**Background**

A regional flood and river service surveys flooded reaches that its boats can't get to by road. Launching a boat there takes a slipway and a crew in the water. The service wants an amphibious multirotor drone with floats. It takes off from a bank or yard, lands on the river, sails there as a survey boat and flies home. The service's own workshop will build and maintain it, at 60 craft a year.

**Goals**

- Carry 30 kg of survey equipment afloat. Packs of up to 150 x 250 mm and 100 mm high go in through a closable opening and are screwed down.
- Weigh 80 kg ready to go with batteries, and at most 110 kg at take-off.
- Hover for 10 minutes at 110 kg on no more than 12.8 kW, with peak lift of at least 1.8 times that weight.
- Sail and steer without the lift rotors, and hold position against a 2 m/s current.
- Displace, when fully submerged, at least 1.5 times the laden mass. A hole in one compartment must not sink it.

**Constraints**

- With rotors turning it stays inside a 3.4 m square. It is no more than 1.0 m high.
- For the trailer it folds by hand, without tools, to 1.9 x 2.6 m.
- Batteries are 66.6 V, to suit the service's chargers. They come out without tools, and no single lift exceeds 12 kg.
- It stands on hard, flat ground without resting on its water drives, and takes a level touchdown at twice its take-off weight.
- River water, mud and spray are normal. Electrical enclosures meet IP54.
- One stop button cuts every drive.

**Design reasoning**

**Lift and buoyancy**

At 110 kg the craft weighs 1,079 N. I use four rotors, so each carries 270 N in hover. The 3.4 m square lets me use large ones: 1,423 mm propellers with their motors on a 2,310 mm diagonal sweep a square of 3,056 mm. Such a disc has 1.59 m², so ideal power is 270 x √(270 / (2 x 1.225 x 1.59)) = 2.25 kW. At a figure of merit of 0.8 and 88 % drive efficiency, four rotors draw 12.8 kW, which is all that the brief allows, before the downwash on the floats is counted. Rotors of 1 m would make a smaller craft but need 1.42 times the power, so they are out.

Each propeller sits directly on a 45 rpm/V outrunner. A gearbox would allow a smaller motor but would add a wet, loaded mechanism to every arm. Hover takes 16.0 N m at 1,680 rpm, and 17.0 at the rear, since the centre of mass lies aft. A 25 mm stator stack is rated at only 15.4 N m, so I take 30 mm: 15.4 x 30 / 25 = 18.5 N m, with a peak of 34.9. All four motors are alike; the longer pair in front costs 0.6 kg but keeps the balance. Peak thrust is 590 N a rotor, or 2.19 times the take-off weight in all.

The blades fold, so their pull goes through a pivot: 0.245 kg x 0.29 m x (259 rad/s)² = 4.8 kN. A 12 mm stainless sleeve takes it, at 4,800 / (12 x 14) = 29 MPa on the blade root.

For buoyancy I first try two floats. Each is 2.15 x 0.21 x 0.176 m at a fullness of 0.78, about 62 litres. The pair gives 124 litres against 110 kg, a ratio of 1.13. A centre hull of about 74 litres brings the total to 198 and also houses the payload low down, so I take three hulls. Sealed bulkheads divide each float into four cells.

The hulls are formed ASA shells, 2 mm thick on the floats and 2.2 mm in the centre. Laminate would be stiffer, but six shells a craft means 360 lay-ups a year. Forming asks for tapered sides, eased edges and an open seam, which I back with a bonded 25 mm strip. Screws through the skins end in blind threads in bonded aluminium plates, so water can't follow them.

**An arm that folds with its leads in**

Plug-in arms would fold smallest, but three leads an arm would make twelve connectors to open beside a river. I hinge the arms instead. The leads run through the joint, with three loose turns in the tube beyond it.

The hinge is 698 mm from the motor, so peak thrust puts 590 x 0.698 = 412 N m on it. Two vertical 10 mm pins stand 80 mm apart between fork lugs whose centres are 49 mm apart in height. If the pins share the moment equally, each lug takes 412 / (2 x 0.049) = 4.2 kN. One pin is the pivot and the other a ball lock pin. A removable pin needs clearance, and 0.1 mm over 80 mm becomes 0.9 mm at the motor, so a swing bolt and star nut pull the two noses hard together.

The arm is a 50 mm carbon tube with a 2 mm wall. The stub inboard of the hinge is the same tube and is loaded most, where it enters the outer root clamp 890 mm from the motor: 590 x 0.890 = 525 N m, and on 3,480 mm³ that is 151 MPa. A 5 mm dowel hole in the tube's top, 15 mm further in, can treble that locally to about 450 MPa. The tube's strength there must be worked out before release, or the dowel moved to the tube's side. An outer glass ply insulates it from the aluminium. The arm roots are clamped between two 3 mm aluminium plates 60 mm apart. Carbon plates would be lighter, but aluminium takes pressed-in nuts and tapped threads, and the workshop can replace a plate from a laser-cut blank. I pay for that in mass.

Each float hangs from two struts, 115 mm inboard of the motors, and from a post on a cross tube. A level touchdown at twice the weight gives 540 N a strut if the centre hull takes nothing and the four share evenly. That is 540 x 0.583 = 315 N m at the hinge, less than peak thrust gives. The strut sockets are open on one side, so when the pins are out the arm swings off its strut and leaves the float where it stands. Folded, the floats set the envelope: 1,672 mm wide and 2,280 mm long over the stern plates. Only their pivots' friction would hold the folded blades on the road, so a strap ties each pair to its arm. The loop is about 480 mm round and the strap 600 mm long; in flight it is wound round the tube.

**Wet drives and sealed bays**

A motor inside the float would need a shaft seal that lives in silt. I use flooded outrunners in ducts behind the transoms, one a float and 1,462 mm apart, so a difference in thrust steers. Each is sized for 200 N at most. The duct's underside is 13 mm above the ground, and a skeg ahead of it touches first.

A single battery would weigh about 18 kg, so I split it into two plug-in modules of 9.2 kg. They hold 66.6 V x 60 Ah = 4.0 kWh, or 19 minutes to empty at 12.8 kW. A third would give 28 minutes but bring the craft to 90 kg, so a printed spacer stands in its place, aft, and carries the strap. Hover takes 192 A, and full thrust takes 4 x 9.06 kW / 0.88 / 66.6 V = 618 A for seconds; at 3.3 V a cell both are an eighth higher, 215 A and 693 A. The modules together give 220 A continuously and 700 A peak. Downwash on the floats lifts the 215 A to 234 A, which is too much until the propellers grow. Behind them come a 630 A fuse and a 500 A contactor that bears 1,000 A for a minute. The stop button opens the contactor's coil circuit, which cuts all six drives. A radio receiver in the belly box opens the same circuit when someone presses the guarded hand-held stop that comes with the craft. It does so on command alone: a lost link mustn't drop the craft.

The power bay, rear cover and battery case have gaskets. The front cover, chin and belly box are unsealed hoods over sealed units. The thruster cables run outside the rear arms and down the struts, under straps; those on the arms open for folding.

**Making, building and servicing 60 a year**

Frame plates are laser cut; clamps and hinge halves are milled from 6061. Struts, legs and frame rails are sawn from stock tube. Ducts, covers, skegs and tube fittings differ in shape and come in small numbers, so they are powder-printed in PA12, which needs no draft. The motor guards and cowls are 240 of each a year and sit round warm motors and controllers, so they are moulded in PA6-GF30 with 2.5 mm walls and at least 1° of draft on the outside.

The hulls are bonded and leak-tested first. The arm roots, boards and rails go onto the bottom plate, then the arms are pinned on and their leads drawn in, and the top plate closes the bay. Covers, legs, centre hull, floats and battery case follow. The propellers go on last, after the motors' directions have been tested. In service a float comes off with two pins, one bolt, its cable plugs and the arm's cable straps. The fuse and plugs are reached through a lid under the battery tub.

**Against the brief**

The lighter frame, the larger propellers and stators, the foam and the parachute asked for below aren't in the model that follows; all of them hold up its release.

- Mass of 80 kg: missed. My tally is about 81.3 kg: frame 20, batteries 19, arms 16, rotors 7.5, floats 13, centre hull 5.5. At 110 kg it can therefore fly with only 28.7 kg of equipment. The frame must save 1.3 kg and whatever the larger propellers and stators, the foam and the parachute add, and whether it can is still to be worked out.
- Payload of 30 kg afloat: two rails with twelve M5 threads hold it; to be tested. Pack size: met, through an opening of 210 x 320 mm with 145 mm of height above it.
- Hover on 12.8 kW: missed on paper. The downwash narrows and speeds up from 8.3 m/s at the rotor to about 12.7 m/s at the floats, where about 0.16 m² of float lies in it. At a drag coefficient of 1 it presses on that with 0.5 x 1.225 x 12.7² x 0.16 = 15.8 N. That is 6 % more thrust and 9 % more power, or 14.0 kW. Larger propellers, for which the square has room, and longer stators for their torque must be worked out, then tested. Ten minutes uses 58 % of the charge, but heat is a doubt too. The centre of mass lies about 50 mm aft, so the rear motors need 16.0 x (1 + 50/817) = 17.0 N m, or 18.0 with the downwash, only 3 % under their rating. Until that is tested, full-mass flights are short hops.
- Peak lift: met on paper. It is 2.19 with all four rotors at full thrust, but with the centre of mass aft the front pair must ease to 590 x 767 / 867 = 522 N to keep the craft level, which leaves 2.06, or 1.9 after the downwash.
- Sailing and steering without the lift rotors, and holding against 2 m/s: to be tested, with two thrusters of up to 200 N each.
- Buoyancy: met by estimate, 1.8 at 110 kg and 1.78 at 111 kg with the full payload afloat. A holed float cell: to be tested. A holed centre hull: missed. It is a single compartment; if it floods, 124 litres of float carry 111 kg, which is very little margin. The 13 litres spare may not balance a centre of mass 50 mm aft, so closed-cell foam must fill space round the payload, its volume to be worked out.
- Running square and height: met, 3,056 mm and 867 mm.
- Folded size without tools: met, 1,672 x 2,280 mm. Each float is then held by its post alone, so the folded craft must stand on its skegs.
- Battery voltage and handling: met, 66.6 V and 9.2 kg a lift, behind hand latches and a strap.
- Ground stance: met. Touchdown: met on paper for the arms when level; the centre hull's rubbing strips stand as low as the skegs, so the load on its legs is still to be worked out; the shells and a one-sided landing are to be tested.
- IP54: to be tested. The rotor controllers are specified only to IPX6, so their maker must confirm the dust rating or they need another type.
- River water, mud and spray: to be tested, above all on the lift motors, which draw air through their open caps.
- Stop button: met, but it is reached between rotors only 210 mm apart, so while they turn the radio stop is the one to use. Its range, with the receiver under the bottom plate, is to be tested.

One more trade-off comes with four rotors: the craft can't hold its attitude if one fails. A safe descent is then missed: it must carry a self-firing parachute, its mass and opening height to be worked out, and nobody may be under it at any height.

design.py (build123d, millimetres) builds the pieces and their assembly, and ends with product, the parts list, where each made piece names the folder of its shop programs. Its other words: bodies: what moves as one, the first standing still; joins: how the copies of a body hold; joints: a tree, each at 0 in the pose drawn; stops: copies that meet at the end of a range; cables: drawn only; order: each copy with the way it comes from, and how far; show: about six seconds of the product at work; carries: the load of its use; yearly: how many are made in a year; spec: the ratings, loads, sizes and flows of such a product; drives: what moves each axis; tools: tool points with their payload; balances: it walks, flies, swims or balances. Part 1 of 5:

FILE: design.py
"""Amphibious quadcopter on two floats and a centre hull. x to starboard, y to the bow, z up from the floor."""

import functools
import math
from collections import defaultdict

from build123d import *


UP, DOWN = (0, 0, 1), (0, 0, -1)
PITCH = {3: 0.5, 4: 0.7, 5: 0.8, 6: 1, 8: 1.25}
CLEAR = {3: 3.4, 4: 4.5, 5: 5.5, 6: 6.6, 8: 8.4}
SIDES = (1, -1)
WALL, TRIM = 2.5, 12  # printed and formed covers; what is trimmed off a formed rim

# ---- Layout. An arm's own x runs outward and is 0 at the motor; its z is 0 on the tube's axis.
DIAGONAL = 2310
MOTOR_XY = DIAGONAL / 2 / math.sqrt(2)
ARM_Z, ARM_ANGLE = 560, 42
CORNERS = [(1, 1), (-1, 1), (-1, -1), (1, -1)]
HEADINGS = [ARM_ANGLE, 180 - ARM_ANGLE, 180 + ARM_ANGLE, -ARM_ANGLE]
ARMS = [Pos(sx * MOTOR_XY, sy * MOTOR_XY, ARM_Z) * Rot(0, 0, a) for (sx, sy), a in zip(CORNERS, HEADINGS)]
ROTOR_ANGLES = [55, 39, 37, 25]
ROTOR_HANDS = [-1, 1, -1, 1]  # 1 turns anticlockwise from above
TUBE_D, TUBE_WALL, TUBE_PLAY = 50, 2, 0.05  # roll-wrapped carbon tube 50 x 46; a clear outer ply of glass insulates it from the aluminium
TUBE_TIP, NOTCH_W, NOTCH_L = -44, 10, 8
STUB_END = -990

# ---- Tube clamp
CLAMP_L, CLAMP_H, CLAMP_BACK, CLAMP_FRONT, CLAMP_CORNER = 30, 60, -29, 36, 2
CLAMP_HOLES = [(x, y) for x in (-10, 10) for y in (-24, 24)]
CLAMP_THREAD, PINCH_Y, PINCH_SEAT, PINCH_BORE, SLIT = 12, 29.5, 12, 9.5, 2
ROOT_CLAMPS, TIP_CLAMPS = (-975, -905), (-115, -67)
DOWEL_D, DOWEL_L = 5, 10  # clocks and spaces a root clamp on its stub tube

# ---- Folding joint
HINGE_X, FOLD = -698, 120
PIN_Y, PIN_D, LUG_R, LUG_ROOT = 40, 10, 11, 5.5
HINGE_H, HINGE_BLOCK, NOSE_HALF, CABLE_BORE, BORE_ROUND = 60, 28, 23, 34, 3
SLEEVE_D, SLEEVE_FLATS, SLEEVE_END, TUBE_SEAT, SLEEVE_BOLT = 60, 58, 82, 24, 58
KNUCKLE_LUG, FORK_GAP, FORK_DEPTH, BUSH_D, NOTCH_CORNER = 36, 38.4, 22, 12, 5
STOW_ARM, STOW_HOLE, STOP_START = 20, 10.2, 10  # the lock pin's second hole, this far from the pivot, holds the arm folded
STOW_SPOT = (-STOW_ARM * math.cos(math.radians(FOLD)), PIN_Y + STOW_ARM * math.sin(math.radians(FOLD)))
DRAW_Y, DRAW_FACE, DRAW_SLOT, DRAW_SEAT = 62, 12, 9.4, 1.5  # a swing bolt and star nut draw the noses together with about 4 kN
DRAW_PIN, DRAW_D, DRAW_L, DRAW_THREAD, DRAW_EYE, DRAW_EYE_W, DRAW_NUT_H = (DRAW_FACE + HINGE_BLOCK) / 2, 8, 65, 22, 18, 9, 25
LEAD_IN = 0.5

# ---- Motor and its mount
MOUNT_Z, MOUNT_T, MOUNT_R, MOUNT_HALF = CLAMP_H / 2, 8, 52, 31
MOUNT_TOP, MOUNT_END = MOUNT_Z + MOUNT_T, TIP_CLAMPS[0] - CLAMP_L / 2
PILOT_D, PILOT_H, PILOT_RELIEF, LIP_D = 42, 4, 0.3, 28
KEY_X = TUBE_TIP - NOTCH_L + NOTCH_W / 2
MOTOR_PCD = 66
ESC_HOLES = [(x, y) for x in (-31, 31) for y in (-27, 27)]
ESC_L, ESC_W, ESC_H, ESC_TOP = 76, 66, 32, 22
BEARING_BORE, BEARING_D, BEARING_W = 15, 32, 9  # 6002
BASE_D, BASE_TOP, TOWER_D, TOWER_TOP, LIP_H = 82, 48, 44, 83, 2
BASE_Z = MOUNT_TOP - PILOT_H
BASE_END = BASE_Z + PILOT_RELIEF  # the base bears on its flange alone
BEARING_TOP = TOWER_TOP - LIP_H
SPACER_L = BEARING_TOP - BASE_Z - 2 * BEARING_W
INNER_SPACER, OUTER_SPACER = (15.1, 19.5), (LIP_D, 31.9)
MOTOR_D, MOTOR_TOP, RING_WALL, RING_Z = 142, 97, 2.5, 47
STATOR_D, STACK_Z, STACK_H, SLOTS, POLES, AIR_GAP = 129, 52, 30, 36, 42, 0.5
CAP_RIM, CAP_UNDER, CAP_BOSS_Z, CAP_BOSS_D, CAP_NOSE_D = 92, 88, 85, 52, 20
CAP_POCKETS, CAP_POCKET_R, CAP_RIB = 6, (30, 64), 6  # the spokes fan air through the stator
SHAFT_HEAD_D, SHAFT_HEAD_H, SHAFT_PILOT, SHAFT_PRESS, SHAFT_THREAD = 21, 3, 8, 0.03, 17
SHAFT_WASHER, SHAFT_WASHER_T = (6.5, 20), 3

# ---- Propeller: 15 mm pilot and four M5 on a 40 mm circle
PROP_SPAN, PROP_PCD, PIVOT_X = 1423, 40, 45
HUB_T, HUB_W, HUB_END_R, ROOT_T, ROOT_D, SHIM_T, STRAP_T = 12, 42, 16, 14, 40, 1, 6
WAVE_T, WAVE_GAP = 0.5, 0.8  # a wave washer sets the blade's friction
HUB_H = HUB_T + ROOT_T + 2 * SHIM_T + WAVE_GAP
PIVOT_D, PIVOT_SEAT = 12, 7  # a sleeve, bolted tight into its seat in the hub and borne in the strap, takes the blade's pull of 4.8 kN
PIVOT_BORE, PIVOT_R, PIVOT_FLANGE_R, PIVOT_FLANGE_T = 8.2, PIVOT_D / 2 - 0.02, 8.5, 4
PIVOT_L = PIVOT_SEAT + HUB_H - HUB_T + STRAP_T
BLADE_Z = MOTOR_TOP + HUB_T + SHIM_T + ROOT_T / 2
BLADE_ROWS = [  # radius, leading edge, trailing edge, pitch angle, thickness, droop
    (58, 15, -15, 0, 13, 0), (72, 19, -20, 2, 13, 0), (95, 26, -37, 14, 11, 0), (135, 31, -56, 21, 9, 0), (200, 31, -54, 19, 8, 0),
    (300, 30, -46, 15, 7, 0), (420, 28, -38, 11, 5, 0), (550, 24, -32, 8, 4, 2), (650, 16, -28, 7, 3, 5), (PROP_SPAN / 2, 2, -24, 6, 2, 9)]

# ---- Pod
POD_END, POD_TOP, POD_SEAM, POD_BOTTOM, POD_CORNER, POD_DRAFT, POD_LIP = -135, 42, 26, -37, 6, 1, 2
GUARD_ROWS = [(POD_BOTTOM, 66, 42), (-8, 82, 43), (8, 86, 43.5), (POD_SEAM, 87, 44)]  # z, radius, half width of the tail
COWL_ROWS = [GUARD_ROWS[-1], (30, 86.8, 43.8), (POD_TOP, 77, 43)]
HOOD_END, HOOD_TOP, HOOD_FRONT, HOOD_CLEAR, HOOD_BASE, HOOD_ROOF = -133, 64, -55, 74, (41, 60), (33, 40)
HOOD_SCREWS, HOOD_SEAT, GUARD_SEAT = [(-91, 20), (-91, -20)], MOUNT_TOP + 4, -33
NAV_W, NAV_H, NAV_Z = 30, 12, 53
STRUT_X, STRUT_D, STRUT_WALL, STRUT_PLAY = TIP_CLAMPS[0], 35, 1.5, 0.1
SOCKET_D, SOCKET_RIM, SOCKET_CONE, SOCKET_L, COLLAR_D = 64, 8, 42, 70, 42
SOCKET_FLOOR, SOCKET_DRAIN, SOCKET_PIN, SOCKET_FLAT, SOCKET_SEAT, SOCKET_BORE = 20, 20, 60, 21.5, 6, 12
SOCKET_SCALLOPS = [(1.06 * x, 1.06 * y) for x, y in CLAMP_HOLES]
SOCKET_MOUTH, SOCKET_SKEW = 9.5, 4.5  # the side through which the strut leaves when the arm folds
RAMP_START, RAMP_ANGLE, STRUT_CAP_T, STRUT_CAP_L = 16, 30, 4, 14  # the socket's roof rides up onto the strut's cap
STRUT_PIN_D, STRUT_PIN_GRIP = 8, 45

# ---- Frame
PLATE_T = 3
FLOOR_Z, ROOF_Z = ARM_Z - CLAMP_H / 2, ARM_Z + CLAMP_H / 2
UNDER_Z, DECK_Z = FLOOR_Z - PLATE_T, ROOF_Z + PLATE_T
FRAME_X, FRAME_Y = 170, 257
FRAME_CORNER = [(FRAME_X, 166), (188, 190), (128, FRAME_Y)]
RAIL_W, RAIL_WALL = 20, 1.5
SIDE_RAIL_X, SIDE_RAIL_L, SIDE_RAIL_BOLTS = FRAME_X - 11, 330, (-140, 0, 140)
END_RAIL_Y, END_RAIL_L, END_RAIL_BOLTS = FRAME_Y - RAIL_W / 2, 210, (-75, 75)
RAIL_PORTS, RAIL_PORT_D, RAIL_PORT_Z, LANE = (-45, -15, 15, 45), 24, 7, 7.5  # each port's seal takes three leads, one lane apart
NOSE_PORT = RAIL_PORTS[2]
RAIL_BOLTS = [(s * SIDE_RAIL_X, y) for s in SIDES for y in SIDE_RAIL_BOLTS] + [(x, s * END_RAIL_Y) for s in SIDES for x in END_RAIL_BOLTS]
BELLY_PORTS, HEAD_PORTS, PORT_D = [(-16, -190), (16, -190)], [(-22, -354), (22, -354)], 20
BAY_WINDOW, BAY_SEAL, BAY_GASKET_T, BAY_EAR = (-80, 140, 118), 12, 3, (80, 149)  # from, to and half length of the way to fuse and plugs
CORNER_WALL_X, CORNER_WALL_T = -940, 6  # shuts the bay against spray
TUBE_SEAL_T, SEAL_SLIT = 5, 0.4  # a slit seal is pushed over an arm's three leads on the stub tube's end
POWER_LEAD, SIGNAL_LEAD, CORE_PITCH, CORE_DROP = 6.5, 4, 8, -6
SIGNAL_SIDES = [sx for sx, _ in CORNERS]
COVER_WINDOW, COVER_GASKET_HALF, COVER_GASKET_T = (60, 52), 90, 10
ALTIMETER_SPOT, TAB_ROOT, TAB_TIP = (255, -100), 50, (43, 24)  # the height radar looks down between centre hull and float

LEG_D, LEG_WALL, FITTING_D, FITTING_BORE = 25, 1.5, 35, 25.3
LEG_X, LEG_TILT, BAR_Y, CROSS_Y = 180, 23, 350, 88
LEG_FLANGE_R, LEG_FLANGE_T, LEG_PCD, LEG_SEAT, LEG_BARREL, LEG_BOLT = 33, 12, 52, 12, 60, 22
TEE_HALF, TEE_BRANCH, TEE_SEAT, TEE_BAR_BOLT = 28, 56, 16, 18
SADDLE_T, SADDLE_W, SADDLE_H, SADDLE_LOW, SADDLE_X, SADDLE_BOLT = 20, 54, 76, 17, 120, 20
EYE_H, EYE_SEAT, EYE_L, EYE_BOLT = 36, 17, 60, 42

# Rows: z, half beam, stern, bow, half width of the transom.
FLOAT_X, FOOT_Y = tuple((ARMS[0] * Pos(STRUT_X, 0, 0)).position)[:2]
FLOAT_SEAM, FLOAT_TOP, FLOAT_STERN, FLOAT_WALL, FLOAT_BODY = 180, 240, -1050, 2, (-560, 590)
FLOAT_DECK = ((FLOAT_SEAM, 105, FLOAT_STERN, 1100, 76), (200, 102, -1049, 1098, 73), (226, 77, -1047, 1086, 59), (FLOAT_TOP, 47, -1030, 1054, 40))
FLOAT_KEEL = 64
FLOAT_HULL = ((FLOAT_KEEL, 52, -905, 975, 42), (85, 80, -955, 1025, 56), (110, 95, -1008, 1064, 65), (135, 102, -1047, 1088, 70), FLOAT_DECK[0])  # under water
FLOAT_BULKHEADS, BULKHEAD_T, BOND, GLUE_LINE = (-330, 420), 4, 0.15, 0.18  # with the one under the post they make four sealed cells
JOINT_W, JOINT_T, LIMBER = 25, 1.5, 16  # a strip is bonded inside each seam; water passes the unsealed bulkheads at the keel
BOAT_SEAM, BOAT_TOP, BOAT_KEEL, BOAT_WALL, BOAT_BODY = 200, 254, 8, 2.2, (-150, 260)
BOAT_DECK = ((BOAT_SEAM, 180, -445, 655, 150), (232, 177, -443, 651, 148), (BOAT_TOP, 158, -429, 623, 133))
BOAT_HULL = ((BOAT_KEEL, 95, -385, 420, 78), (50, 150, -425, 550, 122), (125, 175, -440, 630, 144), BOAT_DECK[0])  # bow and bottom
BACKING_T, BACKING_L, BACKING_W, BACKING_THREAD, BACKING_CORE, FOOT_BOLT = 12, 56, 22, 8, 9.6, SADDLE_BOLT
FOOT_HOLES = [(x * FOOT_BOLT, y * FOOT_BOLT) for x, y in CORNERS]
FLANGE_D, FLANGE_T, FOOT_H, FOOT_FLOOR, FOOT_PIN, FOOT_SLOT = 76, 6, 44, 4, 28, 3
POST_COLLAR_D, POST_COLLAR_H, POST_D, POST_H = 30, 12, 20, 50
DRAIN_Y, BOAT_DRAIN_Z, DRAIN_D = (-600, -120, 250, 580), 24, 16  # one under each cell, one low in the centre hull's transom
SKEG_T, SKEG_FLANGE, SKEG_STEP_Y, SKEG_HEEL, SKEG_HEEL_H = 14, 6, -870, -1058, 30  # the craft lands on four skegs and two rubbing strips
KEEL_X, RUB_W, RUB_ENDS = 60, 16, (-365, 365)
PAYLOAD_Y, PAYLOAD_W, PAYLOAD_ENDS, PAYLOAD_PITCH, PAYLOAD_HOLES = -80, 16, (-362, 100), 50, 6  # two tapped rails over the rubbing strips
PAYLOAD_TAPE = 1.1  # foam tape under each rail lets the hull grow with heat
PAYLOAD_Z = BOAT_KEEL + BOAT_WALL + PAYLOAD_TAPE
CROSS_Z, BAR_Z = BOAT_TOP + SADDLE_LOW, BOAT_TOP + SADDLE_H - SADDLE_LOW
LEG_RUN = (UNDER_Z - BAR_Z) / math.cos(math.radians(LEG_TILT))
LEG_Y = BAR_Y - LEG_RUN * math.sin(math.radians(LEG_TILT))
LEG_L, BAR_L, CROSS_L = LEG_RUN - LEG_SEAT - TEE_SEAT, 2 * (LEG_X + TEE_HALF), 2 * (FLOAT_X - EYE_SEAT)
STRUT_L = ARM_Z - CLAMP_H / 2 - SOCKET_FLOOR - STRUT_CAP_T - FLOAT_TOP - FOOT_FLOOR
STRUT_HOLES = (FOOT_PIN - FOOT_FLOOR, STRUT_L + STRUT_CAP_T + SOCKET_FLOOR - SOCKET_PIN)
SADDLES = [(s * SADDLE_X, y) for y in (CROSS_Y, BAR_Y, -BAR_Y) for s in SIDES]
HATCH_Y, HATCH_HALF, COAMING_TOP, HATCH_DRAFT, HATCH_CORNER = -130, (110, 165), 291.5, 4, 15  # between the aft bar and the cross tube
HATCH_UNDER, HATCH_TOP, HATCH_SKIRT, HATCH_LATCH_Y, HATCH_LIFT = 294, 297, 262, 110, 40
PLINTH_Y, PLINTH_HALF, PLINTH_TOP, PLINTH_DRAFT = -390, (90, 36), 272, 6
DECK_UNIT, DECK_UNIT_SEAT, DECK_GLAND_X, DECK_STEM_X, DECK_STEM_D = (160, 54, 25), 5, -62, 50, 12
SOUNDER_Y, SOUNDER_STEM, PROBE_Y = -280, 24, -330
DECK_BREATHER = (0, 220, BOAT_TOP)  # lets the centre hull's air swell and shrink

# ---- Thruster
# Its own z points aft and is 0 at the duct's mouth; its own y is up.
THRUSTER_Y, THRUSTER_Z = -1066, 74
DUCT_BORE, DUCT_D, DUCT_L, PAD_Y = 104, 122, 82, 66
PAD_HOLES = [(x, z) for x in (-10, 10) for z in (26, 52)]
SPLASH_T, SPLASH_HALF, SPLASH_END = 3, 75, -1180  # a plate over the duct keeps the screw from drawing air
POD_D, HUB_FRONT, HUB_BACK, HUB_WALL = 56, -6, 18, 5
WET_D, WET_PCD, WET_FLANGE, WET_END, WET_TAP = 49, 25, 6, 76, 9
CONE_L, CONE_SCREW, CONE_LEAD = 48, 22, -24
SCREW_D, SCREW_PITCH, SCREW_CHORD, SCREW_Z, SCREW_TAIL = 101, 105, 24, 48, 106
BRACKET_T, BRACKET_W, BRACKET_R, BRACKET_FRONT, BRACKET_END, BRACKET_BOLT_Y = 8, 36, 12, -783, -1130, -965
BOX_W, BOX_L, BOX_H, BOX_SCREW_Y = 60, 146, 46, (-791, -919)
DRIVER_Y, DRIVER_SIZE, DRIVER_HOLES = -855, (44, 84, 27), (-47, 47)
BRACKET_TOP = FLOAT_TOP + BRACKET_T

# ---- Battery case
RUNNER_T, RUNNER_W, RUNNER_L, RUNNER_BOLT, RUNNER_Y = 5, 20, 96, 36, 215
BAY_LID_SCREWS, WASHER_T = [(x * 70, y * 139) for x, y in CORNERS], RUNNER_T - PLATE_T
RUNNER_SCREWS = [(x * RUNNER_BOLT, y * RUNNER_Y) for x, y in CORNERS]
TUB_SCREWS = RUNNER_SCREWS + BAY_LID_SCREWS
TUB_Z, TUB_TOP, TUB_HALF, TUB_DRAFT, CASE_CORNER, CASE_EDGE = DECK_Z + RUNNER_T + 0.1, 658, (148, 248), 6, 24, 9  # a formed floor comes out up to 0.1 thicker
SKIRT_Z, LEDGE_Z, SKIRT_HALF, LID_TOP = 650, 664, (159, 259), 750
LID_FOOT, LID_HEAD = (148, 249), (132, 231)
LID_GROOVES = [(-192, -130, 13), (-85, 22, 18)]  # from, to, depth
SHOULDER_PLAN, SHOULDER_Z, LID_LIFT = [(149, 150), (149, 252)], 700, 100
BREATHER_Y, BREATHER_Z, BREATHER_D = -201, 622, 12
LATCH_Y, LATCH_RIVET, LATCH_REACH, LATCH_LIP, LATCH_PLAY, RIVET_HOLE = (-112, 205), 8, 27.5, 1.5, 0.2, 3.3
LATCH_PIVOT, LATCH_SWING, KEEPER_W, KEEPER_T, KEEPER_H = (7.5, 8), 75, 7, 1, 2.4
HANDLE_Y, HANDLE_W, HANDLE_H = (-50, 126), 26, 35  # the handle lifts the lid; the craft is carried by its arms
MODULE, MODULE_PITCH, MAT_T, NEST_T = (224, 148, 124), 151, 12, 20
TUB_FLOOR = TUB_Z + WALL
MODULE_Z, MODULES_Y, PACK_END = TUB_FLOOR + MAT_T, [0, MODULE_PITCH], MODULE_PITCH + MODULE[1] / 2
BELT_W, BELT_T = 50, 1.2  # straps the modules down to the frame

# ---- Dock: the modules are lowered onto its plugs. Its own origin is on the tub's floor, under the middle plug.
DOCK_X, DOCK_HALF, DOCK_EAR_T, FENCE_H, FENCE_L = 110, (27.5, 185), 6, 16, 90
POLE_X, BUS_BAR_LIFT, TAIL_D = 12, 2.5, 6
DOCK_PLUG, TONGUE_X, TONGUE = (42, 44, 4), -14, (14, 40, 20)
RISER_Y, RISER_D = 96, 14
RISERS = [(DOCK_X + s * POLE_X, s * RISER_Y) for s in SIDES]

# ---- Covers. Plans are the starboard halves.
HEAD_SEAM, HEAD_BACK, CHIN_Z = 538, -440, 494
HEAD_PLAN = [(104, HEAD_BACK), (190, -372), (190, -332), (118, -264)]
HEAD_ROWS = [(HEAD_SEAM, HEAD_PLAN), (572, HEAD_PLAN), (590, [(102, -433), *HEAD_PLAN[1:]]), (606, [(94, -416), (166, -360), (166, -328), (112, -264)]),
             (628, [(80, -376), (120, -346), (120, -306), (104, -264)])]
SCOOP_HALF, SCOOP_Z, SCOOP_FLANK = 44, 620, 30
SEAL_PLAN, SEAL_W, SEAL_T, SEAL_GAP = [(97, -430), (178, -366), (178, -338), (103, -267)], 8, 5, 3.5  # the rear cover is sealed to the tray
TRAY_BREATHER = (-120, -360)
CHIN_ROWS = [(HEAD_SEAM, HEAD_PLAN), (526, HEAD_PLAN), (518, [(102, -437), (160, -378), (160, -328), (114, -264)]),
             (CHIN_Z, [(96, -424), (118, -396), (118, -316), (104, -264)])]
TRAY_PLAN = [(98, -432), (180, -367), (180, -337), (108, -269), (108, -FRAME_Y)]
HEAD_SCREWS = [(s * x, y) for s in SIDES for x, y in ((162, -350), (78, -416))]
ANTENNA_X, ANTENNA_Y, ANTENNA_Z, ANTENNA_L, ANTENNA_LEAN = 92, -323, 640, 230, 11
VENTS, VENT_PITCH, SERVICE_Z = 15, 12, 562
NOSE_PLAN = [(112, 264), (180, 322), (180, 402), (110, 440)]
NOSE_ROWS = [(FLOOR_Z, NOSE_PLAN), (598, NOSE_PLAN), (622, [(104, 264), (166, 324), (172, 398), (104, 432)])]
BROW_HALF, BROW_Y, BROW_TOP = (160, 34), 366, 648
NOSE_SCREWS, CAMERA_Z = [(s * x, y) for s in SIDES for x, y in ((165, 332), (165, 390))], 585
BELLY_HALF, BELLY_BACK, BELLY_FRONT, BELLY_Z = 95, -416, -130, 437
BELLY_SCREWS, BELLY_CHIN_SCREWS = [(s * x, y) for s in SIDES for x, y in ((82, -143), (66, -222))], [(82, -385), (-82, -385)]
BELLY_DRAINS, FUSE_BOX, FUSE_BOX_Y, FUSE_BOX_SCREW = [(s * 30, -400) for s in SIDES], (64, 30, 46), -190, 22
STOP_RECEIVER, STOP_RECEIVER_Y = (60, 36, 18), -258  # the radio stop's; its screws are spaced like the fuse box's
LAMP_X, LAMP_Z, STOP_SPOT, POWER_SPOT = 53, 463, (0, 476), (19, 463)
POWER_OUTLETS, SIGNAL_OUTLETS = [(s * 76, -305) for s in SIDES], [(s * 76, -345) for s in SIDES] + [(0, -320)]
OUTLET_D, OUTLET_L, OUTLET_FLANGE, SPIGOT_D, SPIGOT_L, CONNECTOR_L = 20, 16, 3, 18, 10, 45
ALTIMETER_LANE = 55

# ---- Electrics
BOARD_T, POWER_T, STANDOFF_H = 1.6, 3.2, 10
BOARD_Z = FLOOR_Z + STANDOFF_H
POWER_HALF, POWER_HOLES = 70, [(x * 60, y * 42) for x, y in CORNERS]
POWER_SOCKETS = [(48, 1), (-48, 1), (-48, -1), (48, -1), (16, -1), (-16, -1)]  # x and edge: four rotors, two thrusters
SOCKET_IN, SOCKET_OUT, SOCKET_POLES, POLE_Y, STUD_HOLE = 16, 14, 16, 58.5, 6.5
STUDS_X, STUD_Y, LINK_PITCH, LINK_W, LINK_T, TERMINAL_H = (0, 28, 56), 20, 34, 18, 3, 24
STUDS, BUS_X = [(x, s * STUD_Y) for s in SIDES for x in STUDS_X], STUDS_X[-1] + LINK_PITCH
BAY_SCREWS = {"Contactor": [(130, 4), (130, 74)], "Main fuse": [(106, RISER_Y + s * 17) for s in SIDES], "Current sensor": [(76, -58), (114, -58)]}
CONVERTERS, CONVERTER_LUG = [(-112, s * 54) for s in SIDES], 46
CONVERTER_SCREWS = [(x, y + s * CONVERTER_LUG) for x, y in CONVERTERS for s in SIDES]
HUB_Y, HUB_HALF, HUB_HOLES = -306, (92, 28), [(x * 87, y * 22) for x, y in CORNERS]
HUB_ROWS = {20: ["height radar", "supply A", "rotor 3", "rotor 2", "nose", "current sensor", "rotor 1", "rotor 4", "contactor", "pilot signals"],
            -20: ["pilot A", "pilot B", "supply B", "port thruster", "dock", "lamps and stop", "power button", "starboard thruster", "receivers", "sounder", "radio"]}
HUB_SOCKETS = {name: (LANE * (2 * k + 1 - len(row)), y) for y, row in HUB_ROWS.items() for k, name in enumerate(row)}
JST = {"XA": (2.5, 2.5, 6.4, 7.6, 11.5), "ZE": (1.5, 3, 5.8, 7, 9.5)}  # pitch, length beyond the poles, width, height, height with the plug
HUB_PLUGS = {  # series, poles and leads; a plug fits only sockets that are wired like its own
    "Signal socket": ("XA", 4, ["rotor 1", "rotor 2", "rotor 3", "rotor 4", "port thruster", "starboard thruster", "receivers", "nose", "height radar", "sounder", "radio"]),
    "Contactor socket": ("XA", 2, ["contactor"]), "Sensor socket": ("XA", 3, ["current sensor"]), "Supply socket": ("XA", 5, ["supply A", "supply B"]),
    "Stop socket": ("XA", 6, ["lamps and stop"]), "Wake socket": ("ZE", 4, ["dock", "power button"]), "Pilot signal socket": ("ZE", 5, ["pilot signals"]),
    "Pilot socket": ("ZE", 6, ["pilot A", "pilot B"])}
LEAD_PLUGS = {lead: (piece, series, poles) for piece, (series, poles, leads) in HUB_PLUGS.items() for lead in leads}
PILOT_Y, PILOT_SIZE, DAMPER_T = -392, (76, 46, 22), 5
UNITS = {"Radio": [(104, -364)], "Radar": [(-72, 388)], "Camera": [(0, 412)]}
RECEIVERS, PILLAR_H = [(s * 110, BROW_Y) for s in SIDES], 90  # up in the brow, clear of the metal frame
UNIT_LUG = 33


def polar(d, count, start=0):
    return [(d / 2 * math.cos(a), d / 2 * math.sin(a)) for a in (math.radians(start + 360 * k / count) for k in range(count))]


def level(spots, z):
    return [(x, y, z) for x, y in spots]


def mirrored(half):
    return [*half, *((-x, y) for x, y in reversed(half))]


def oblong(x, y):
    return mirrored([(x, -y), (x, y)])


def slope(degrees):
    return math.tan(math.radians(degrees))


def boss(d, height, spots, way=UP):
    add([Solid.make_cylinder(d / 2, height, Plane(spot, z_dir=way)) for spot in spots])


def drill(d, depth, spots, way=DOWN):
    add([Solid.make_cylinder(d / 2, depth, Plane(spot, z_dir=way)) for spot in spots], mode=Mode.SUBTRACT)


def tap(d, depth, spots, way=DOWN):
    """A blind thread, and its core hole three pitches deeper."""
    drill(d, depth, spots, way)
    drill(d - PITCH[d], depth + 3 * PITCH[d], spots, way)


def lead_in(d, spots, way=DOWN):
    add([Solid.make_cone(d / 2 + LEAD_IN, d / 2, LEAD_IN, Plane(spot, z_dir=way)) for spot in spots], mode=Mode.SUBTRACT)


def block(xs, ys, zs, mode=Mode.ADD):
    add(Solid.make_box(*(abs(b - a) for a, b in (xs, ys, zs)), Plane((min(xs), min(ys), min(zs)))), mode=mode)


def spun(profile):
    """The face of a turned piece, from its (radius, z) corners."""
    return Face(Wire.make_polygon([(r, 0, z) for r, z in profile]))


def plan(points, corner, z=0, inset=0):
    """The face inside an anticlockwise polygon with round corners, drawn in by inset."""
    ring, arcs = [Vector(x, y, z) for x, y in points], []
    for before, here, after in zip(ring[-1:] + ring, ring, ring[1:] + ring[:1]):
        come, go = (here - before).normalized(), (after - here).normalized()
        turn = math.atan2(come.cross(go).Z, come.dot(go))
        radius = math.copysign(corner, turn)
        inward = [Vector(-v.Y, v.X) for v in (come, (come + go).normalized(), go)]
        centre = here + inward[1] * (radius / math.cos(turn / 2))
        arcs.append(Edge.make_three_point_arc(*(centre - v * (radius - inset) for v in inward)))
    return Face(Wire([e for a, b in zip(arcs, arcs[1:] + arcs[:1]) for e in (a, Edge.make_line(a @ 1, b @ 0))]))


def drop(radius, end, half, corner, z=0):
    """A circle with a tail toward -x."""
    angle = math.atan2(half, end) - math.acos(radius / math.hypot(end, half))
    x, y = radius * math.cos(angle), radius * math.sin(angle)
    face = Face(Wire([*Wire.make_polygon([(x, y, z), (end, half, z), (end, -half, z), (x, -y, z)], close=False).edges(),
                      Edge.make_three_point_arc((x, -y, z), (radius, 0, z), (x, y, z))]))
    return face.fillet_2d(corner, face.vertices().group_by(Axis.X)[0])


def pierced(face, holes):
    """A flat piece's face with its holes, given as (diameter, spots)."""
    return Face(face.outer_wire(), [Wire.make_circle(d / 2, Plane((x, y, 0))) for d, spots in holes for x, y in spots])


def windowed(face, window):
    return Face(face.outer_wire(), [*face.inner_wires(), window.outer_wire()])


def flat(face, thickness):
    with BuildPart() as part:
        extrude(face, amount=thickness, dir=UP)
    return part.part


def turned(*profiles):
    with BuildPart() as part:
        revolve(spun([p for profile in profiles for p in profile]), Axis.Z)
    return part.part


def ring(inner, outer, length):
    with BuildPart() as part:
        boss(outer, length, [(0, 0, 0)])
        drill(inner, length, [(0, 0, 0)], UP)
    return part.part


def tube(d, wall, length, holes):
    """A tube along z from 0, with cross holes along x given as (diameter, z)."""
    with BuildPart() as part:
        add(ring(d - 2 * wall, d, length))
        for hole, z in holes:
            drill(hole, 2 * d, [(-d, 0, z)], (1, 0, 0))
    return part.part


def on_arms(spots):
    return [tuple((arm * Pos(x, y, 0)).position)[:2] for arm in ARMS for x, y in spots]


# ======== Frame
ROOT_HOLES = [(at + x, y) for at in ROOT_CLAMPS for x, y in CLAMP_HOLES]
LEG_HOLES = polar(LEG_PCD, 3, -90)
LEG_TOPS = [Pos(sx * LEG_X, sy * LEG_Y, UNDER_Z) * Rot(0, 0, 0 if sy > 0 else 180) for sx, sy in CORNERS]
CLINCH = {4: (5.4, 7.9), 5: (6.4, 8.7)}  # hole and body of a self-clinching nut
TOP_HOLES = [(CLEAR[5], on_arms(ROOT_HOLES) + RAIL_BOLTS), (CLINCH[5][0], TUB_SCREWS)]
STANDOFFS = POWER_HOLES + [(x, HUB_Y + y) for x, y in HUB_HOLES]
BAY_NUTS = sum(BAY_SCREWS.values(), CONVERTER_SCREWS)
UNIT_SCREWS, PILLARS, ALTIMETER_SCREWS = ([(x + s * UNIT_LUG, y) for x, y in spots for s in SIDES] for spots in (sum(UNITS.values(), []), RECEIVERS, [ALTIMETER_SPOT]))
BOTTOM_HOLES = [
    (CLEAR[5], on_arms(ROOT_HOLES) + RAIL_BOLTS + [tuple((top * Pos(x, y, 0)).position)[:2] for top in LEG_TOPS for x, y in LEG_HOLES]),
    (CLEAR[4], HEAD_SCREWS + NOSE_SCREWS), (CLEAR[3], STANDOFFS + PILLARS), (CLINCH[4][0], BELLY_SCREWS + BAY_NUTS), (PORT_D, BELLY_PORTS),
    (RAIL_PORT_D, HEAD_PORTS), (BREATHER_D + 0.2, [TRAY_BREATHER])]
BOTTOM_TAPS = [(3, UNIT_SCREWS + ALTIMETER_SCREWS)]
DOCK_PORTS = RISERS + [(DOCK_X, 0)]


def bay_window(grow=0):
    left, right, half = BAY_WINDOW
    return plan([(left, -half), (right, -half), (right, half), (left, half)], 10, 0, -grow)


def top_plate_face():
    return windowed(pierced(plan(mirrored([(x, -y) for x, y in reversed(FRAME_CORNER)] + FRAME_CORNER), 8), TOP_HOLES), bay_window())


def bay_lid_face():
    (left, right, half), (ear_x, ear_y) = BAY_WINDOW, BAY_EAR
    side = [(right + BAY_SEAL, half + BAY_SEAL), (ear_x + 10, half + BAY_SEAL), (ear_x, ear_y), (-ear_x, ear_y), (left - BAY_SEAL, half + BAY_SEAL)]
    return pierced(plan([(x, -y) for x, y in reversed(side)] + side, 8), [(CLEAR[5], BAY_LID_SCREWS), (PORT_D, DOCK_PORTS)])


def bay_gasket_face():
    return windowed(bay_window(BAY_SEAL), bay_window())


def cover_gasket_face():
    (half, high), outer = COVER_WINDOW, COVER_GASKET_HALF
    return plan(mirrored([(half, high), (half, 0), (outer, 0), (outer, CLAMP_H)]), 2)


def tube_seal_face():
    leads = [(POWER_LEAD, s * CORE_PITCH, CORE_DROP) for s in SIDES] + [(SIGNAL_LEAD, CORE_PITCH, CORE_PITCH)]
    with BuildSketch() as sketch:
        Circle(TUBE_D / 2)
        for d, x, y in leads:
            with Locations((x, y)):
                Circle(d / 2, mode=Mode.SUBTRACT)
                Rectangle(TUBE_D, SEAL_SLIT, rotation=math.degrees(math.atan2(y, x)), align=(Align.MIN, Align.CENTER), mode=Mode.SUBTRACT)
    return sketch.face()


def tray_seal_face():
    """Open at the front, where the cover's gasket stands on the tray."""
    with BuildSketch() as sketch:
        add(plan(mirrored(SEAL_PLAN), SEAL_W + 2))
        add(plan(mirrored(SEAL_PLAN), SEAL_W + 2, 0, SEAL_W), mode=Mode.SUBTRACT)
        with Locations((0, SEAL_PLAN[-1][1])):
            Rectangle(2 * COVER_WINDOW[0], 4 * SEAL_W, mode=Mode.SUBTRACT)
    return sketch.face()


def make_tray_gasket():
    return flat(tray_seal_face(), SEAL_T)


def make_tube_seal():
    return flat(tube_seal_face(), TUBE_SEAL_T)


def make_bay_lid():
    return flat(bay_lid_face(), PLATE_T)


def make_bay_gasket():
    return flat(bay_gasket_face(), BAY_GASKET_T)


def make_cover_gasket():
    return flat(cover_gasket_face(), COVER_GASKET_T)


def make_corner_wall():
    """In an arm's frame: it stands across the stub tube, and its ends lie against the two rails."""
    cos, sin = math.cos(math.radians(ARM_ANGLE)), math.sin(math.radians(ARM_ANGLE))
    side, end = (rail - RAIL_W / 2 - BOND - MOTOR_XY for rail in (SIDE_RAIL_X, END_RAIL_Y))
    faces = [CORNER_WALL_X + s * CORNER_WALL_T / 2 for s in SIDES]
    with BuildPart() as part:
        with BuildSketch():
            Polygon(*((x, (x * cos - side) / sin) for x in reversed(faces)), *((x, (end - x * sin) / cos) for x in faces), align=None)
        extrude(amount=CLAMP_H / 2 - BOND, both=True)
        drill(TUBE_D + BOND, CORNER_WALL_T, [(faces[0], 0, 0)], (-1, 0, 0))
    return part.part


def bottom_plate_face():
    reach = LEG_FLANGE_R + 1
    ear = [FRAME_CORNER[0], (LEG_X + reach, LEG_Y - reach), (LEG_X + reach, LEG_Y + reach - 12), (LEG_X + reach - 12, LEG_Y + reach)]
    aft = TRAY_PLAN + [(LEG_X - reach - 14, -FRAME_Y), (LEG_X - 12, -LEG_Y - reach)] + [(x, -y) for x, y in reversed(ear)]
    (x, y), (out, half) = ALTIMETER_SPOT, TAB_TIP
    tab = [(FRAME_X, y - TAB_ROOT), (x + out, y - half), (x + out, y + half), (FRAME_X, y + TAB_ROOT)]
    outline = mirrored(aft + ear + [(NOSE_PLAN[1][0], LEG_Y + reach)] + NOSE_PLAN[2:])
    return pierced(plan(aft + tab + outline[len(aft):], 4), BOTTOM_HOLES)


def make_top_plate():
    return flat(top_plate_face(), PLATE_T)


def make_bottom_plate():
    with BuildPart() as part:
        extrude(bottom_plate_face(), amount=PLATE_T, dir=UP)
        for d, spots in BOTTOM_TAPS:
            drill(d, PLATE_T, level(spots, PLATE_T))
    return part.part


def rail(length, bolts, ports=()):
    with BuildPart() as part:
        with BuildSketch(Plane.YZ):
            Rectangle(RAIL_W, CLAMP_H)
            Rectangle(RAIL_W - 2 * RAIL_WALL, CLAMP_H - 2 * RAIL_WALL, mode=Mode.SUBTRACT)
        extrude(amount=length / 2, both=True)
        drill(CLEAR[5], CLAMP_H, [(x, 0, CLAMP_H / 2) for x in bolts])
        if ports:
            drill(RAIL_PORT_D, RAIL_W, [(x, -RAIL_W / 2, RAIL_PORT_Z) for x in ports], (0, 1, 0))
    return part.part


def make_side_rail():
    return rail(SIDE_RAIL_L, SIDE_RAIL_BOLTS)


def make_end_rail():
    return rail(END_RAIL_L, END_RAIL_BOLTS, RAIL_PORTS)


def clamp_face():
    return plan([(CLAMP_BACK, -CLAMP_H / 2), (CLAMP_FRONT, -CLAMP_H / 2), (CLAMP_FRONT, CLAMP_H / 2), (CLAMP_BACK, CLAMP_H / 2)], CLAMP_CORNER)


def make_tube_clamp():
    with BuildPart() as part:
        extrude(Plane.YZ * clamp_face(), amount=CLAMP_L / 2, both=True)
        drill(TUBE_D, CLAMP_L, [(CLAMP_L / 2, 0, 0)], (-1, 0, 0))
        block((-CLAMP_L, CLAMP_L), (0, CLAMP_FRONT), (-SLIT / 2, SLIT / 2), Mode.SUBTRACT)
        for side, shank in ((1, CLEAR[5]), (-1, 5)):
            lead_in(TUBE_D, [(side * CLAMP_L / 2, 0, 0)], (-side, 0, 0))
            tap(5, CLAMP_THREAD, level(CLAMP_HOLES, side * CLAMP_H / 2), (0, 0, -side))
            drill(PINCH_BORE, CLAMP_H / 2 - PINCH_SEAT, [(0, PINCH_Y, side * CLAMP_H / 2)], (0, 0, -side))
            drill(shank, CLAMP_H / 2, [(0, PINCH_Y, side * CLAMP_H / 2)], (0, 0, -side))
        drill(DOWEL_D, CLAMP_H / 2, [(0, 0, CLAMP_H / 2)])
    return part.part


# ======== Folding joint: both halves have their sleeve toward +x and meet at x = 0
def hinge_face(fork):
    """The swing bolt's ear is on the lock pin's side; the fork has a second ear, which takes that pin when the arm is folded."""
    lock, flank = -1 if fork else 1, PIN_Y + LUG_R
    with BuildSketch() as sketch:
        with Locations((HINGE_BLOCK / 2, 0)):
            Rectangle(HINGE_BLOCK, 2 * flank)
        with Locations((DRAW_PIN, lock * DRAW_Y)):
            Rectangle(HINGE_BLOCK - DRAW_FACE, 2 * (DRAW_Y - flank))
        with Locations((0, PIN_Y), (0, -PIN_Y)):
            Circle(LUG_R)
        if fork:
            SlotCenterPoint((STOW_SPOT[0] / 2, (STOW_SPOT[1] + PIN_Y) / 2), STOW_SPOT, 2 * LUG_R)
            with Locations(STOW_SPOT):
                Rectangle(HINGE_BLOCK - STOW_SPOT[0], 2 * LUG_R, align=(Align.MIN, Align.CENTER))
        fillet(sketch.vertices().group_by(Axis.X)[-1], 6)
        roots = [(0, s * (PIN_Y - LUG_R)) for s in SIDES] + [(DRAW_FACE, lock * flank)]
        fillet([v for v in sketch.vertices() if any(math.dist((v.X, v.Y), root) < 0.01 for root in roots)], LUG_ROOT)
    return sketch.face()


def sleeve_face():
    with BuildSketch() as sketch:
        Circle(SLEEVE_D / 2)
        Rectangle(SLEEVE_D, SLEEVE_FLATS, mode=Mode.INTERSECT)
    return sketch.face()


def knuckle_notch(side):
    """Its wall ends in a land, on which the fork's ear lies flat when the arm is folded."""
    land, far = PIN_Y - LUG_R, DRAW_Y + 2 * LUG_R
    corners = [(-HINGE_BLOCK, NOSE_HALF), (STOP_START - land + NOSE_HALF, NOSE_HALF), (STOP_START, land), (HINGE_BLOCK + 12, land), (HINGE_BLOCK + 12, far),
               (-HINGE_BLOCK, far)]
    return plan([(x, side * y) for x, y in corners][::side], NOTCH_CORNER)


def fork_notch(side):
    return Pos(side * (NOSE_HALF + 30), 0) * plan(oblong(30, FORK_GAP / 2), NOTCH_CORNER)


def draw_slot(fork):
    """As (y, z), open at the ear's end; the fork's is deeper, for the bolt's eye."""
    lock, floor = (-1, DRAW_Y - DRAW_EYE / 2) if fork else (1, DRAW_Y)
    with BuildSketch() as sketch:
        with Locations((lock * (floor + DRAW_EYE), 0)):
            SlotCenterToCenter(2 * DRAW_EYE, DRAW_SLOT)
    return sketch.face()


def hinge_half(fork):
    with BuildPart() as part:
        extrude(hinge_face(fork), amount=HINGE_H / 2, both=True)
        extrude(Plane.YZ.offset(HINGE_BLOCK) * sleeve_face(), amount=SLEEVE_END - HINGE_BLOCK)
        drill(TUBE_D, SLEEVE_END - TUBE_SEAT, [(SLEEVE_END, 0, 0)], (-1, 0, 0))
        lead_in(TUBE_D, [(SLEEVE_END, 0, 0)], (-1, 0, 0))
        drill(CABLE_BORE, TUBE_SEAT, [(0, 0, 0)], (1, 0, 0))
        fillet(part.edges().filter_by(GeomType.CIRCLE).filter_by(lambda edge: abs(edge.radius - CABLE_BORE / 2) < 0.01).sort_by(Axis.X)[0], BORE_ROUND)
        drill(CLEAR[5], HINGE_H, [(SLEEVE_BOLT, 0, HINGE_H / 2)])
        extrude(Plane.YZ.offset(HINGE_BLOCK) * draw_slot(fork), amount=HINGE_BLOCK - DRAW_FACE, dir=(-1, 0, 0), mode=Mode.SUBTRACT)
    return part.part


FORK_GAPS = [(1, FORK_DEPTH), (-1, DRAW_FACE)]  # side and depth: the knuckle swings into the deep one
FORK_PINS, KNUCKLE_PINS = [(0, PIN_Y), (0, -PIN_Y), STOW_SPOT], [(BUSH_D, [(0, PIN_Y), (0, -PIN_Y)]), (STOW_HOLE, [(STOW_ARM, -PIN_Y)])]


def make_fork():
    with BuildPart() as part:
        add(hinge_half(True))
        for side, depth in FORK_GAPS:
            extrude(Plane.YZ.offset(depth) * fork_notch(side), amount=-HINGE_H, mode=Mode.SUBTRACT)
        drill(PIN_D, HINGE_H, level(FORK_PINS, HINGE_H / 2))
        lead_in(PIN_D, level(FORK_PINS, HINGE_H / 2))
        drill(DRAW_D, HINGE_H, [(DRAW_PIN, -DRAW_Y, HINGE_H / 2)])
    return part.part


def make_knuckle():
    with BuildPart() as part:
        add(hinge_half(False))
        for side in SIDES:
            for up in SIDES:
                extrude(Pos(0, 0, up * KNUCKLE_LUG / 2) * knuckle_notch(side), amount=HINGE_H, dir=(0, 0, up), mode=Mode.SUBTRACT)
        for d, spots in KNUCKLE_PINS:
            drill(d, KNUCKLE_LUG, level(spots, KNUCKLE_LUG / 2))
            for up in SIDES:
                lead_in(d, level(spots, up * KNUCKLE_LUG / 2), (0, 0, -up))
        drill(DRAW_EYE + 1, DRAW_SEAT, [(HINGE_BLOCK, DRAW_Y, 0)], (-1, 0, 0))  # the nut cannot slip out of this seat
    return part.part


# ======== Motor
MOUNT_BOLTS = [(at + x, y) for at in TIP_CLAMPS for x, y in CLAMP_HOLES]
BASE_BOLTS, STATOR_BOLTS, PROP_BOLTS = polar(MOTOR_PCD, 4), polar(MOTOR_PCD, 4, 45), polar(PROP_PCD, 4, 45)
PIVOTS = [(s * PIVOT_X, 0) for s in SIDES]
# Turned profiles run from the end that is cut first.
BASE_TOWER = [(TOWER_D / 2 - LEAD_IN, TOWER_TOP), (TOWER_D / 2, TOWER_TOP - LEAD_IN), (TOWER_D / 2, BASE_TOP), (BASE_D / 2 - LEAD_IN, BASE_TOP),
              (BASE_D / 2, BASE_TOP - LEAD_IN), (BASE_D / 2, MOUNT_TOP)]
BASE_PILOT = [(PILOT_D / 2 - LEAD_IN, BASE_END), (PILOT_D / 2 - 0.02, BASE_END + LEAD_IN), (PILOT_D / 2 - 0.02, MOUNT_TOP), (BASE_D / 2, MOUNT_TOP)]
BASE_BORE = [(BEARING_D / 2 + LEAD_IN, BASE_END), (BEARING_D / 2, BASE_END + LEAD_IN), (BEARING_D / 2, BEARING_TOP), (LIP_D / 2, BEARING_TOP), (LIP_D / 2, TOWER_TOP)]
CAP_SPIGOT = MOTOR_D / 2 - RING_WALL - 0.03
CAP_INSIDE = [(CAP_NOSE_D / 2, BEARING_TOP), (CAP_NOSE_D / 2, CAP_BOSS_Z), (CAP_BOSS_D / 2, CAP_BOSS_Z), (CAP_BOSS_D / 2, CAP_UNDER),
              (CAP_SPIGOT - LEAD_IN, CAP_UNDER), (CAP_SPIGOT, CAP_UNDER + LEAD_IN), (CAP_SPIGOT, CAP_RIM), (MOTOR_D / 2, CAP_RIM), (MOTOR_D / 2, MOTOR_TOP - 2)]
CAP_OUTSIDE = [(MOTOR_D / 2 - 2, MOTOR_TOP), (MOTOR_D / 2, MOTOR_TOP - 2)]
HEAD_Z = MOTOR_TOP - SHAFT_HEAD_H
CAP_RECESS = [(SHAFT_HEAD_D / 2 + 0.5, MOTOR_TOP), (SHAFT_HEAD_D / 2 + 0.5, HEAD_Z), (BEARING_BORE / 2 + LEAD_IN, HEAD_Z), (BEARING_BORE / 2, HEAD_Z - LEAD_IN)]
SHAFT_Z, SHAFT_R = BASE_Z + 0.5, BEARING_BORE / 2
SHAFT_BODY = [(SHAFT_R - LEAD_IN, SHAFT_Z), (SHAFT_R, SHAFT_Z + LEAD_IN), (SHAFT_R, BEARING_TOP + 1), (SHAFT_R + SHAFT_PRESS / 2, BEARING_TOP + 2),
              (SHAFT_R + SHAFT_PRESS / 2, HEAD_Z), (SHAFT_HEAD_D / 2, HEAD_Z), (SHAFT_HEAD_D / 2, MOTOR_TOP - 0.2)]
SHAFT_TIP = [(SHAFT_R - LEAD_IN, MOTOR_TOP + SHAFT_PILOT), (SHAFT_R - 0.02, MOTOR_TOP + SHAFT_PILOT - LEAD_IN), (SHAFT_R - 0.02, MOTOR_TOP - 0.2),
             (SHAFT_HEAD_D / 2, MOTOR_TOP - 0.2)]

def mount_face():
    return drop(MOUNT_R, MOUNT_END, MOUNT_HALF, 3)


def make_motor_plate():
    with BuildPart() as part:
        extrude(mount_face(), amount=MOUNT_T, dir=UP)
        drill(PILOT_D, PILOT_H, [(0, 0, MOUNT_T)])
        lead_in(PILOT_D, [(0, 0, MOUNT_T)])
        for d, spots in ((LIP_D, [(0, 0)]), (CLEAR[5], MOUNT_BOLTS + BASE_BOLTS), (4, ESC_HOLES), (3, HOOD_SCREWS), (NOTCH_W, [(KEY_X, 0)])):
            drill(d, MOUNT_T, level(spots, MOUNT_T))
    return part.part


def make_motor_base():
    with BuildPart() as part:
        add(turned(BASE_TOWER, BASE_PILOT[-2::-1], BASE_BORE))
        drill(5, BASE_TOP - MOUNT_TOP, level(BASE_BOLTS + STATOR_BOLTS, BASE_TOP))
    return part.part


def cap_pocket():
    with BuildSketch() as sketch:
        Circle(CAP_POCKET_R[1])
        Circle(CAP_POCKET_R[0], mode=Mode.SUBTRACT)
        x, half = CAP_RIB / 2 / math.sin(math.pi / CAP_POCKETS), MOTOR_D * math.tan(math.pi / CAP_POCKETS)
        Polygon((x, 0), (x + MOTOR_D, -half), (x + MOTOR_D, half), align=None, mode=Mode.INTERSECT)
        fillet(sketch.vertices(), 6)
    return sketch.face()


def make_rotor_cap():
    with BuildPart() as part:
        add(turned(CAP_INSIDE, CAP_OUTSIDE[:1], CAP_RECESS, [(SHAFT_R, BEARING_TOP)]))
        pockets = [Rot(0, 0, 360 * k / CAP_POCKETS) * Pos(0, 0, MOTOR_TOP) * cap_pocket() for k in range(CAP_POCKETS)]
        extrude(pockets, amount=MOTOR_TOP - CAP_UNDER, dir=DOWN, mode=Mode.SUBTRACT)
        drill(5, MOTOR_TOP - CAP_BOSS_Z, level(PROP_BOLTS, MOTOR_TOP))
    return part.part


def make_rotor_shaft():
    with BuildPart() as part:
        add(turned([(0, SHAFT_Z)], SHAFT_BODY, SHAFT_TIP[-2::-1], [(0, MOTOR_TOP + SHAFT_PILOT)]))
        tap(6, SHAFT_THREAD, [(0, 0, SHAFT_Z)], UP)
    return part.part


def make_inner_spacer():
    return ring(*INNER_SPACER, SPACER_L)


def make_outer_spacer():
    return ring(*OUTER_SPACER, SPACER_L)


def make_shaft_washer():
    return ring(*SHAFT_WASHER, SHAFT_WASHER_T)


PIVOT_OUTSIDE = [(PIVOT_R - LEAD_IN, -PIVOT_L), (PIVOT_R, LEAD_IN - PIVOT_L), (PIVOT_R, 0), (PIVOT_FLANGE_R, 0), (PIVOT_FLANGE_R, PIVOT_FLANGE_T)]


def make_pivot_sleeve():
    """Its end bears on the seat's floor, and its flange lies on the strap."""
    return turned([(PIVOT_BORE / 2, -PIVOT_L)], PIVOT_OUTSIDE, [(PIVOT_BORE / 2, PIVOT_FLANGE_T)])


def hub_face():
    return plan(mirrored([(HUB_W / 2 + 3, -HUB_W / 2), (PIVOT_X + HUB_END_R, -HUB_END_R), (PIVOT_X + HUB_END_R, HUB_END_R), (HUB_W / 2 + 3, HUB_W / 2)]), HUB_END_R - 1)


def make_propeller_hub():
    with BuildPart() as part:
        extrude(hub_face(), amount=HUB_T, dir=UP)
        block((-HUB_W / 2, HUB_W / 2), (-HUB_W / 2, HUB_W / 2), (HUB_T, HUB_H))
        for d, spots in ((BEARING_BORE, [(0, 0)]), (CLEAR[5], PROP_BOLTS), (CLEAR[8], PIVOTS)):
            drill(d, HUB_H, level(spots, HUB_H))
        drill(PIVOT_D, PIVOT_SEAT, level(PIVOTS, HUB_T))
        lead_in(BEARING_BORE, [(0, 0, 0)], UP)
    return part.part


def strap_face():
    return pierced(hub_face(), [(CLEAR[5], PROP_BOLTS), (BEARING_BORE, [(0, 0)])])


def make_hub_strap():
    with BuildPart() as part:
        extrude(strap_face(), amount=STRAP_T, dir=UP)
        drill(PIVOT_D, STRAP_T, level(PIVOTS, STRAP_T))
    return part.part


def peg(d, top_d, spots, height):
    return [Solid.make_cone(d / 2, top_d / 2, height, Plane(spot)) for spot in spots]


def pod_face(z, radius, half, inset=0):
    return drop(radius - inset, POD_END + abs(z - POD_SEAM) * slope(POD_DRAFT) + inset, half - inset, POD_CORNER - inset, z)


def pod_body(rows, inset=0):
    return Solid.make_loft([pod_face(*row, inset).outer_wire() for row in rows], ruled=True)


def guard_features():
    """Skin, room, what is added inside, and what is cut from inside and from outside."""
    floor, seats = POD_BOTTOM + WALL, [(TIP_CLAMPS[1] + x, y) for x, y in CLAMP_HOLES]
    rim, inside = pod_face(*GUARD_ROWS[-1], WALL / 2 + 0.15), pod_face(*GUARD_ROWS[-1], WALL)
    lip = Solid.extrude(Face(rim.outer_wire(), [inside.outer_wire()]), (0, 0, POD_LIP))
    r, top, lean = TUBE_D / 2 + 0.5, POD_SEAM + POD_LIP + 1, math.radians(3)
    y, z, wide = r * math.cos(lean), -r * math.sin(lean), (r + top * math.sin(lean)) / math.cos(lean)
    notch = Face(Wire([*Wire.make_polygon([(y, z), (wide, top), (-wide, top), (-y, z)], close=False).edges(), Edge.make_three_point_arc((-y, z), (0, -r), (y, z))]))
    vents = [Solid.extrude(Pos(VENT_PITCH * k, 0, POD_BOTTOM) * plan(oblong(2.5, 35), 2.4), (0, 0, WALL)) for k in range(-3, 4)]  # air and water leave here
    return (pod_body(GUARD_ROWS), pod_body([(floor, GUARD_ROWS[0][1] + 1, GUARD_ROWS[0][2]), *GUARD_ROWS[1:]], WALL),
            [lip, *peg(15, 14.5, level(seats, floor), -MOUNT_Z - floor)],
            [Solid.extrude(Plane.YZ.offset(POD_END - 1) * notch, (8, 0, 0)), *vents,
             *(Solid.make_cylinder(CLEAR[5] / 2, 3, Plane((x, y, GUARD_SEAT))) for x, y in seats)],
            peg(10.8, 10.5, level(seats, POD_BOTTOM), GUARD_SEAT - POD_BOTTOM) + peg(SOCKET_D + 2, SOCKET_D + 1, [(STRUT_X, 0, POD_BOTTOM)], -MOUNT_Z - POD_BOTTOM + 0.5))


def hood_body(bottom, top, inset):
    faces = []
    for z in (bottom, top):
        end, (tail, front) = HOOD_END + (z - NAV_Z) * slope(POD_DRAFT), (a + (b - a) * (z - POD_TOP) / (HOOD_TOP - POD_TOP) for a, b in zip(HOOD_BASE, HOOD_ROOF))
        faces.append(plan([(end, -tail), (HOOD_FRONT, -front), (HOOD_FRONT, front), (end, tail)], POD_CORNER, z, inset))
    return Solid.make_loft([face.outer_wire() for face in faces], ruled=True)


def cowl_features():
    under, high, (_, radius, half) = POD_TOP - WALL, HOOD_TOP - POD_TOP + WALL, COWL_ROWS[-1]
    rebate = Solid.extrude(pod_face(*COWL_ROWS[0], WALL / 2), (0, 0, POD_LIP + 0.2))
    hood = hood_body(under - 0.5, HOOD_TOP - WALL, WALL).cut(*peg(2 * (HOOD_CLEAR + WALL), 2 * (HOOD_CLEAR + WALL) + 1, [(0, 0, under - 1)], high))
    room = pod_body([*COWL_ROWS[:2], (under, radius + 1.3, half)], WALL).fuse(rebate, hood)
    heads = peg(11, 8, level(MOUNT_BOLTS[4:6], MOUNT_TOP), 3.5)  # the hood's front wall clears two of the plate's screws
    return (pod_body(COWL_ROWS).fuse(hood_body(POD_TOP, HOOD_TOP, 0)), room, peg(10, 11.4, level(HOOD_SCREWS, MOUNT_TOP), HOOD_TOP - WALL - MOUNT_TOP),
            [Solid.make_cylinder(CLEAR[3] / 2, HOOD_SEAT - MOUNT_TOP, Plane((x, y, MOUNT_TOP))) for x, y in HOOD_SCREWS] + heads,
            peg(2 * HOOD_CLEAR, 2 * HOOD_CLEAR + 1, [(0, 0, under)], high) + peg(6.6, 7.6, level(HOOD_SCREWS, HOOD_SEAT), HOOD_TOP - HOOD_SEAT))


NAV_PLACE = Pos(HOOD_END, 0, NAV_Z) * Rot(0, POD_DRAFT, 0)


def lamp_window(start):
    """From start to the inside of the hood's end wall."""
    return Solid.make_loft([(NAV_PLACE * (Plane.YZ.offset(x) * plan(oblong(NAV_W / 2, NAV_H / 2), 2, 0, (x - WALL) * slope(3)))).outer_wire()
                            for x in (start, WALL + 0.2)], ruled=True)


def moulded_shell(skin, room, added, inner_cuts, outer_cuts):
    with BuildPart() as part:
        add(skin)
        add(room, mode=Mode.SUBTRACT)
        add(added)
        add(inner_cuts + outer_cuts, mode=Mode.SUBTRACT)
    return part.part


def make_motor_guard():
    return moulded_shell(*guard_features())


def make_motor_cowl():
    with BuildPart() as part:
        add(moulded_shell(*cowl_features()))
        add(lamp_window(-1), mode=Mode.SUBTRACT)
    return part.part


# ======== Struts, feet and posts
SOCKET_OUTSIDE = [(COLLAR_D / 2 - LEAD_IN, -SOCKET_L), (COLLAR_D / 2, -SOCKET_L + LEAD_IN), (COLLAR_D / 2, -SOCKET_CONE), (SOCKET_D / 2, -SOCKET_RIM), (SOCKET_D / 2, 0)]
STRUT_BORE = STRUT_D / 2 + STRUT_PLAY
SOCKET_INSIDE = [(STRUT_BORE + 1, -SOCKET_L), (STRUT_BORE, -SOCKET_L + 1), (STRUT_BORE, -SOCKET_FLOOR), (SOCKET_DRAIN / 2, -SOCKET_FLOOR), (SOCKET_DRAIN / 2, 0)]
FLANGE = [(FLANGE_D / 2 - 1, FLANGE_T), (FLANGE_D / 2, FLANGE_T - 1), (FLANGE_D / 2, 0)]
FOOT_OUTSIDE = [(COLLAR_D / 2 - LEAD_IN, FOOT_H), (COLLAR_D / 2, FOOT_H - LEAD_IN), (COLLAR_D / 2, FLANGE_T), *FLANGE]
FOOT_INSIDE = [(STRUT_BORE + 1, FOOT_H), (STRUT_BORE, FOOT_H - 1), (STRUT_BORE, FOOT_FLOOR), (SOCKET_DRAIN / 2, FOOT_FLOOR), (SOCKET_DRAIN / 2, 0)]
POST_OUTSIDE = [(POST_D / 2 - 1.5, POST_H), (POST_D / 2, POST_H - 1.5), (POST_D / 2, POST_COLLAR_H), (POST_COLLAR_D / 2, POST_COLLAR_H),
                (POST_COLLAR_D / 2, FLANGE_T), *FLANGE]
FOOT_PCD = 2 * math.hypot(FOOT_BOLT, FOOT_BOLT)
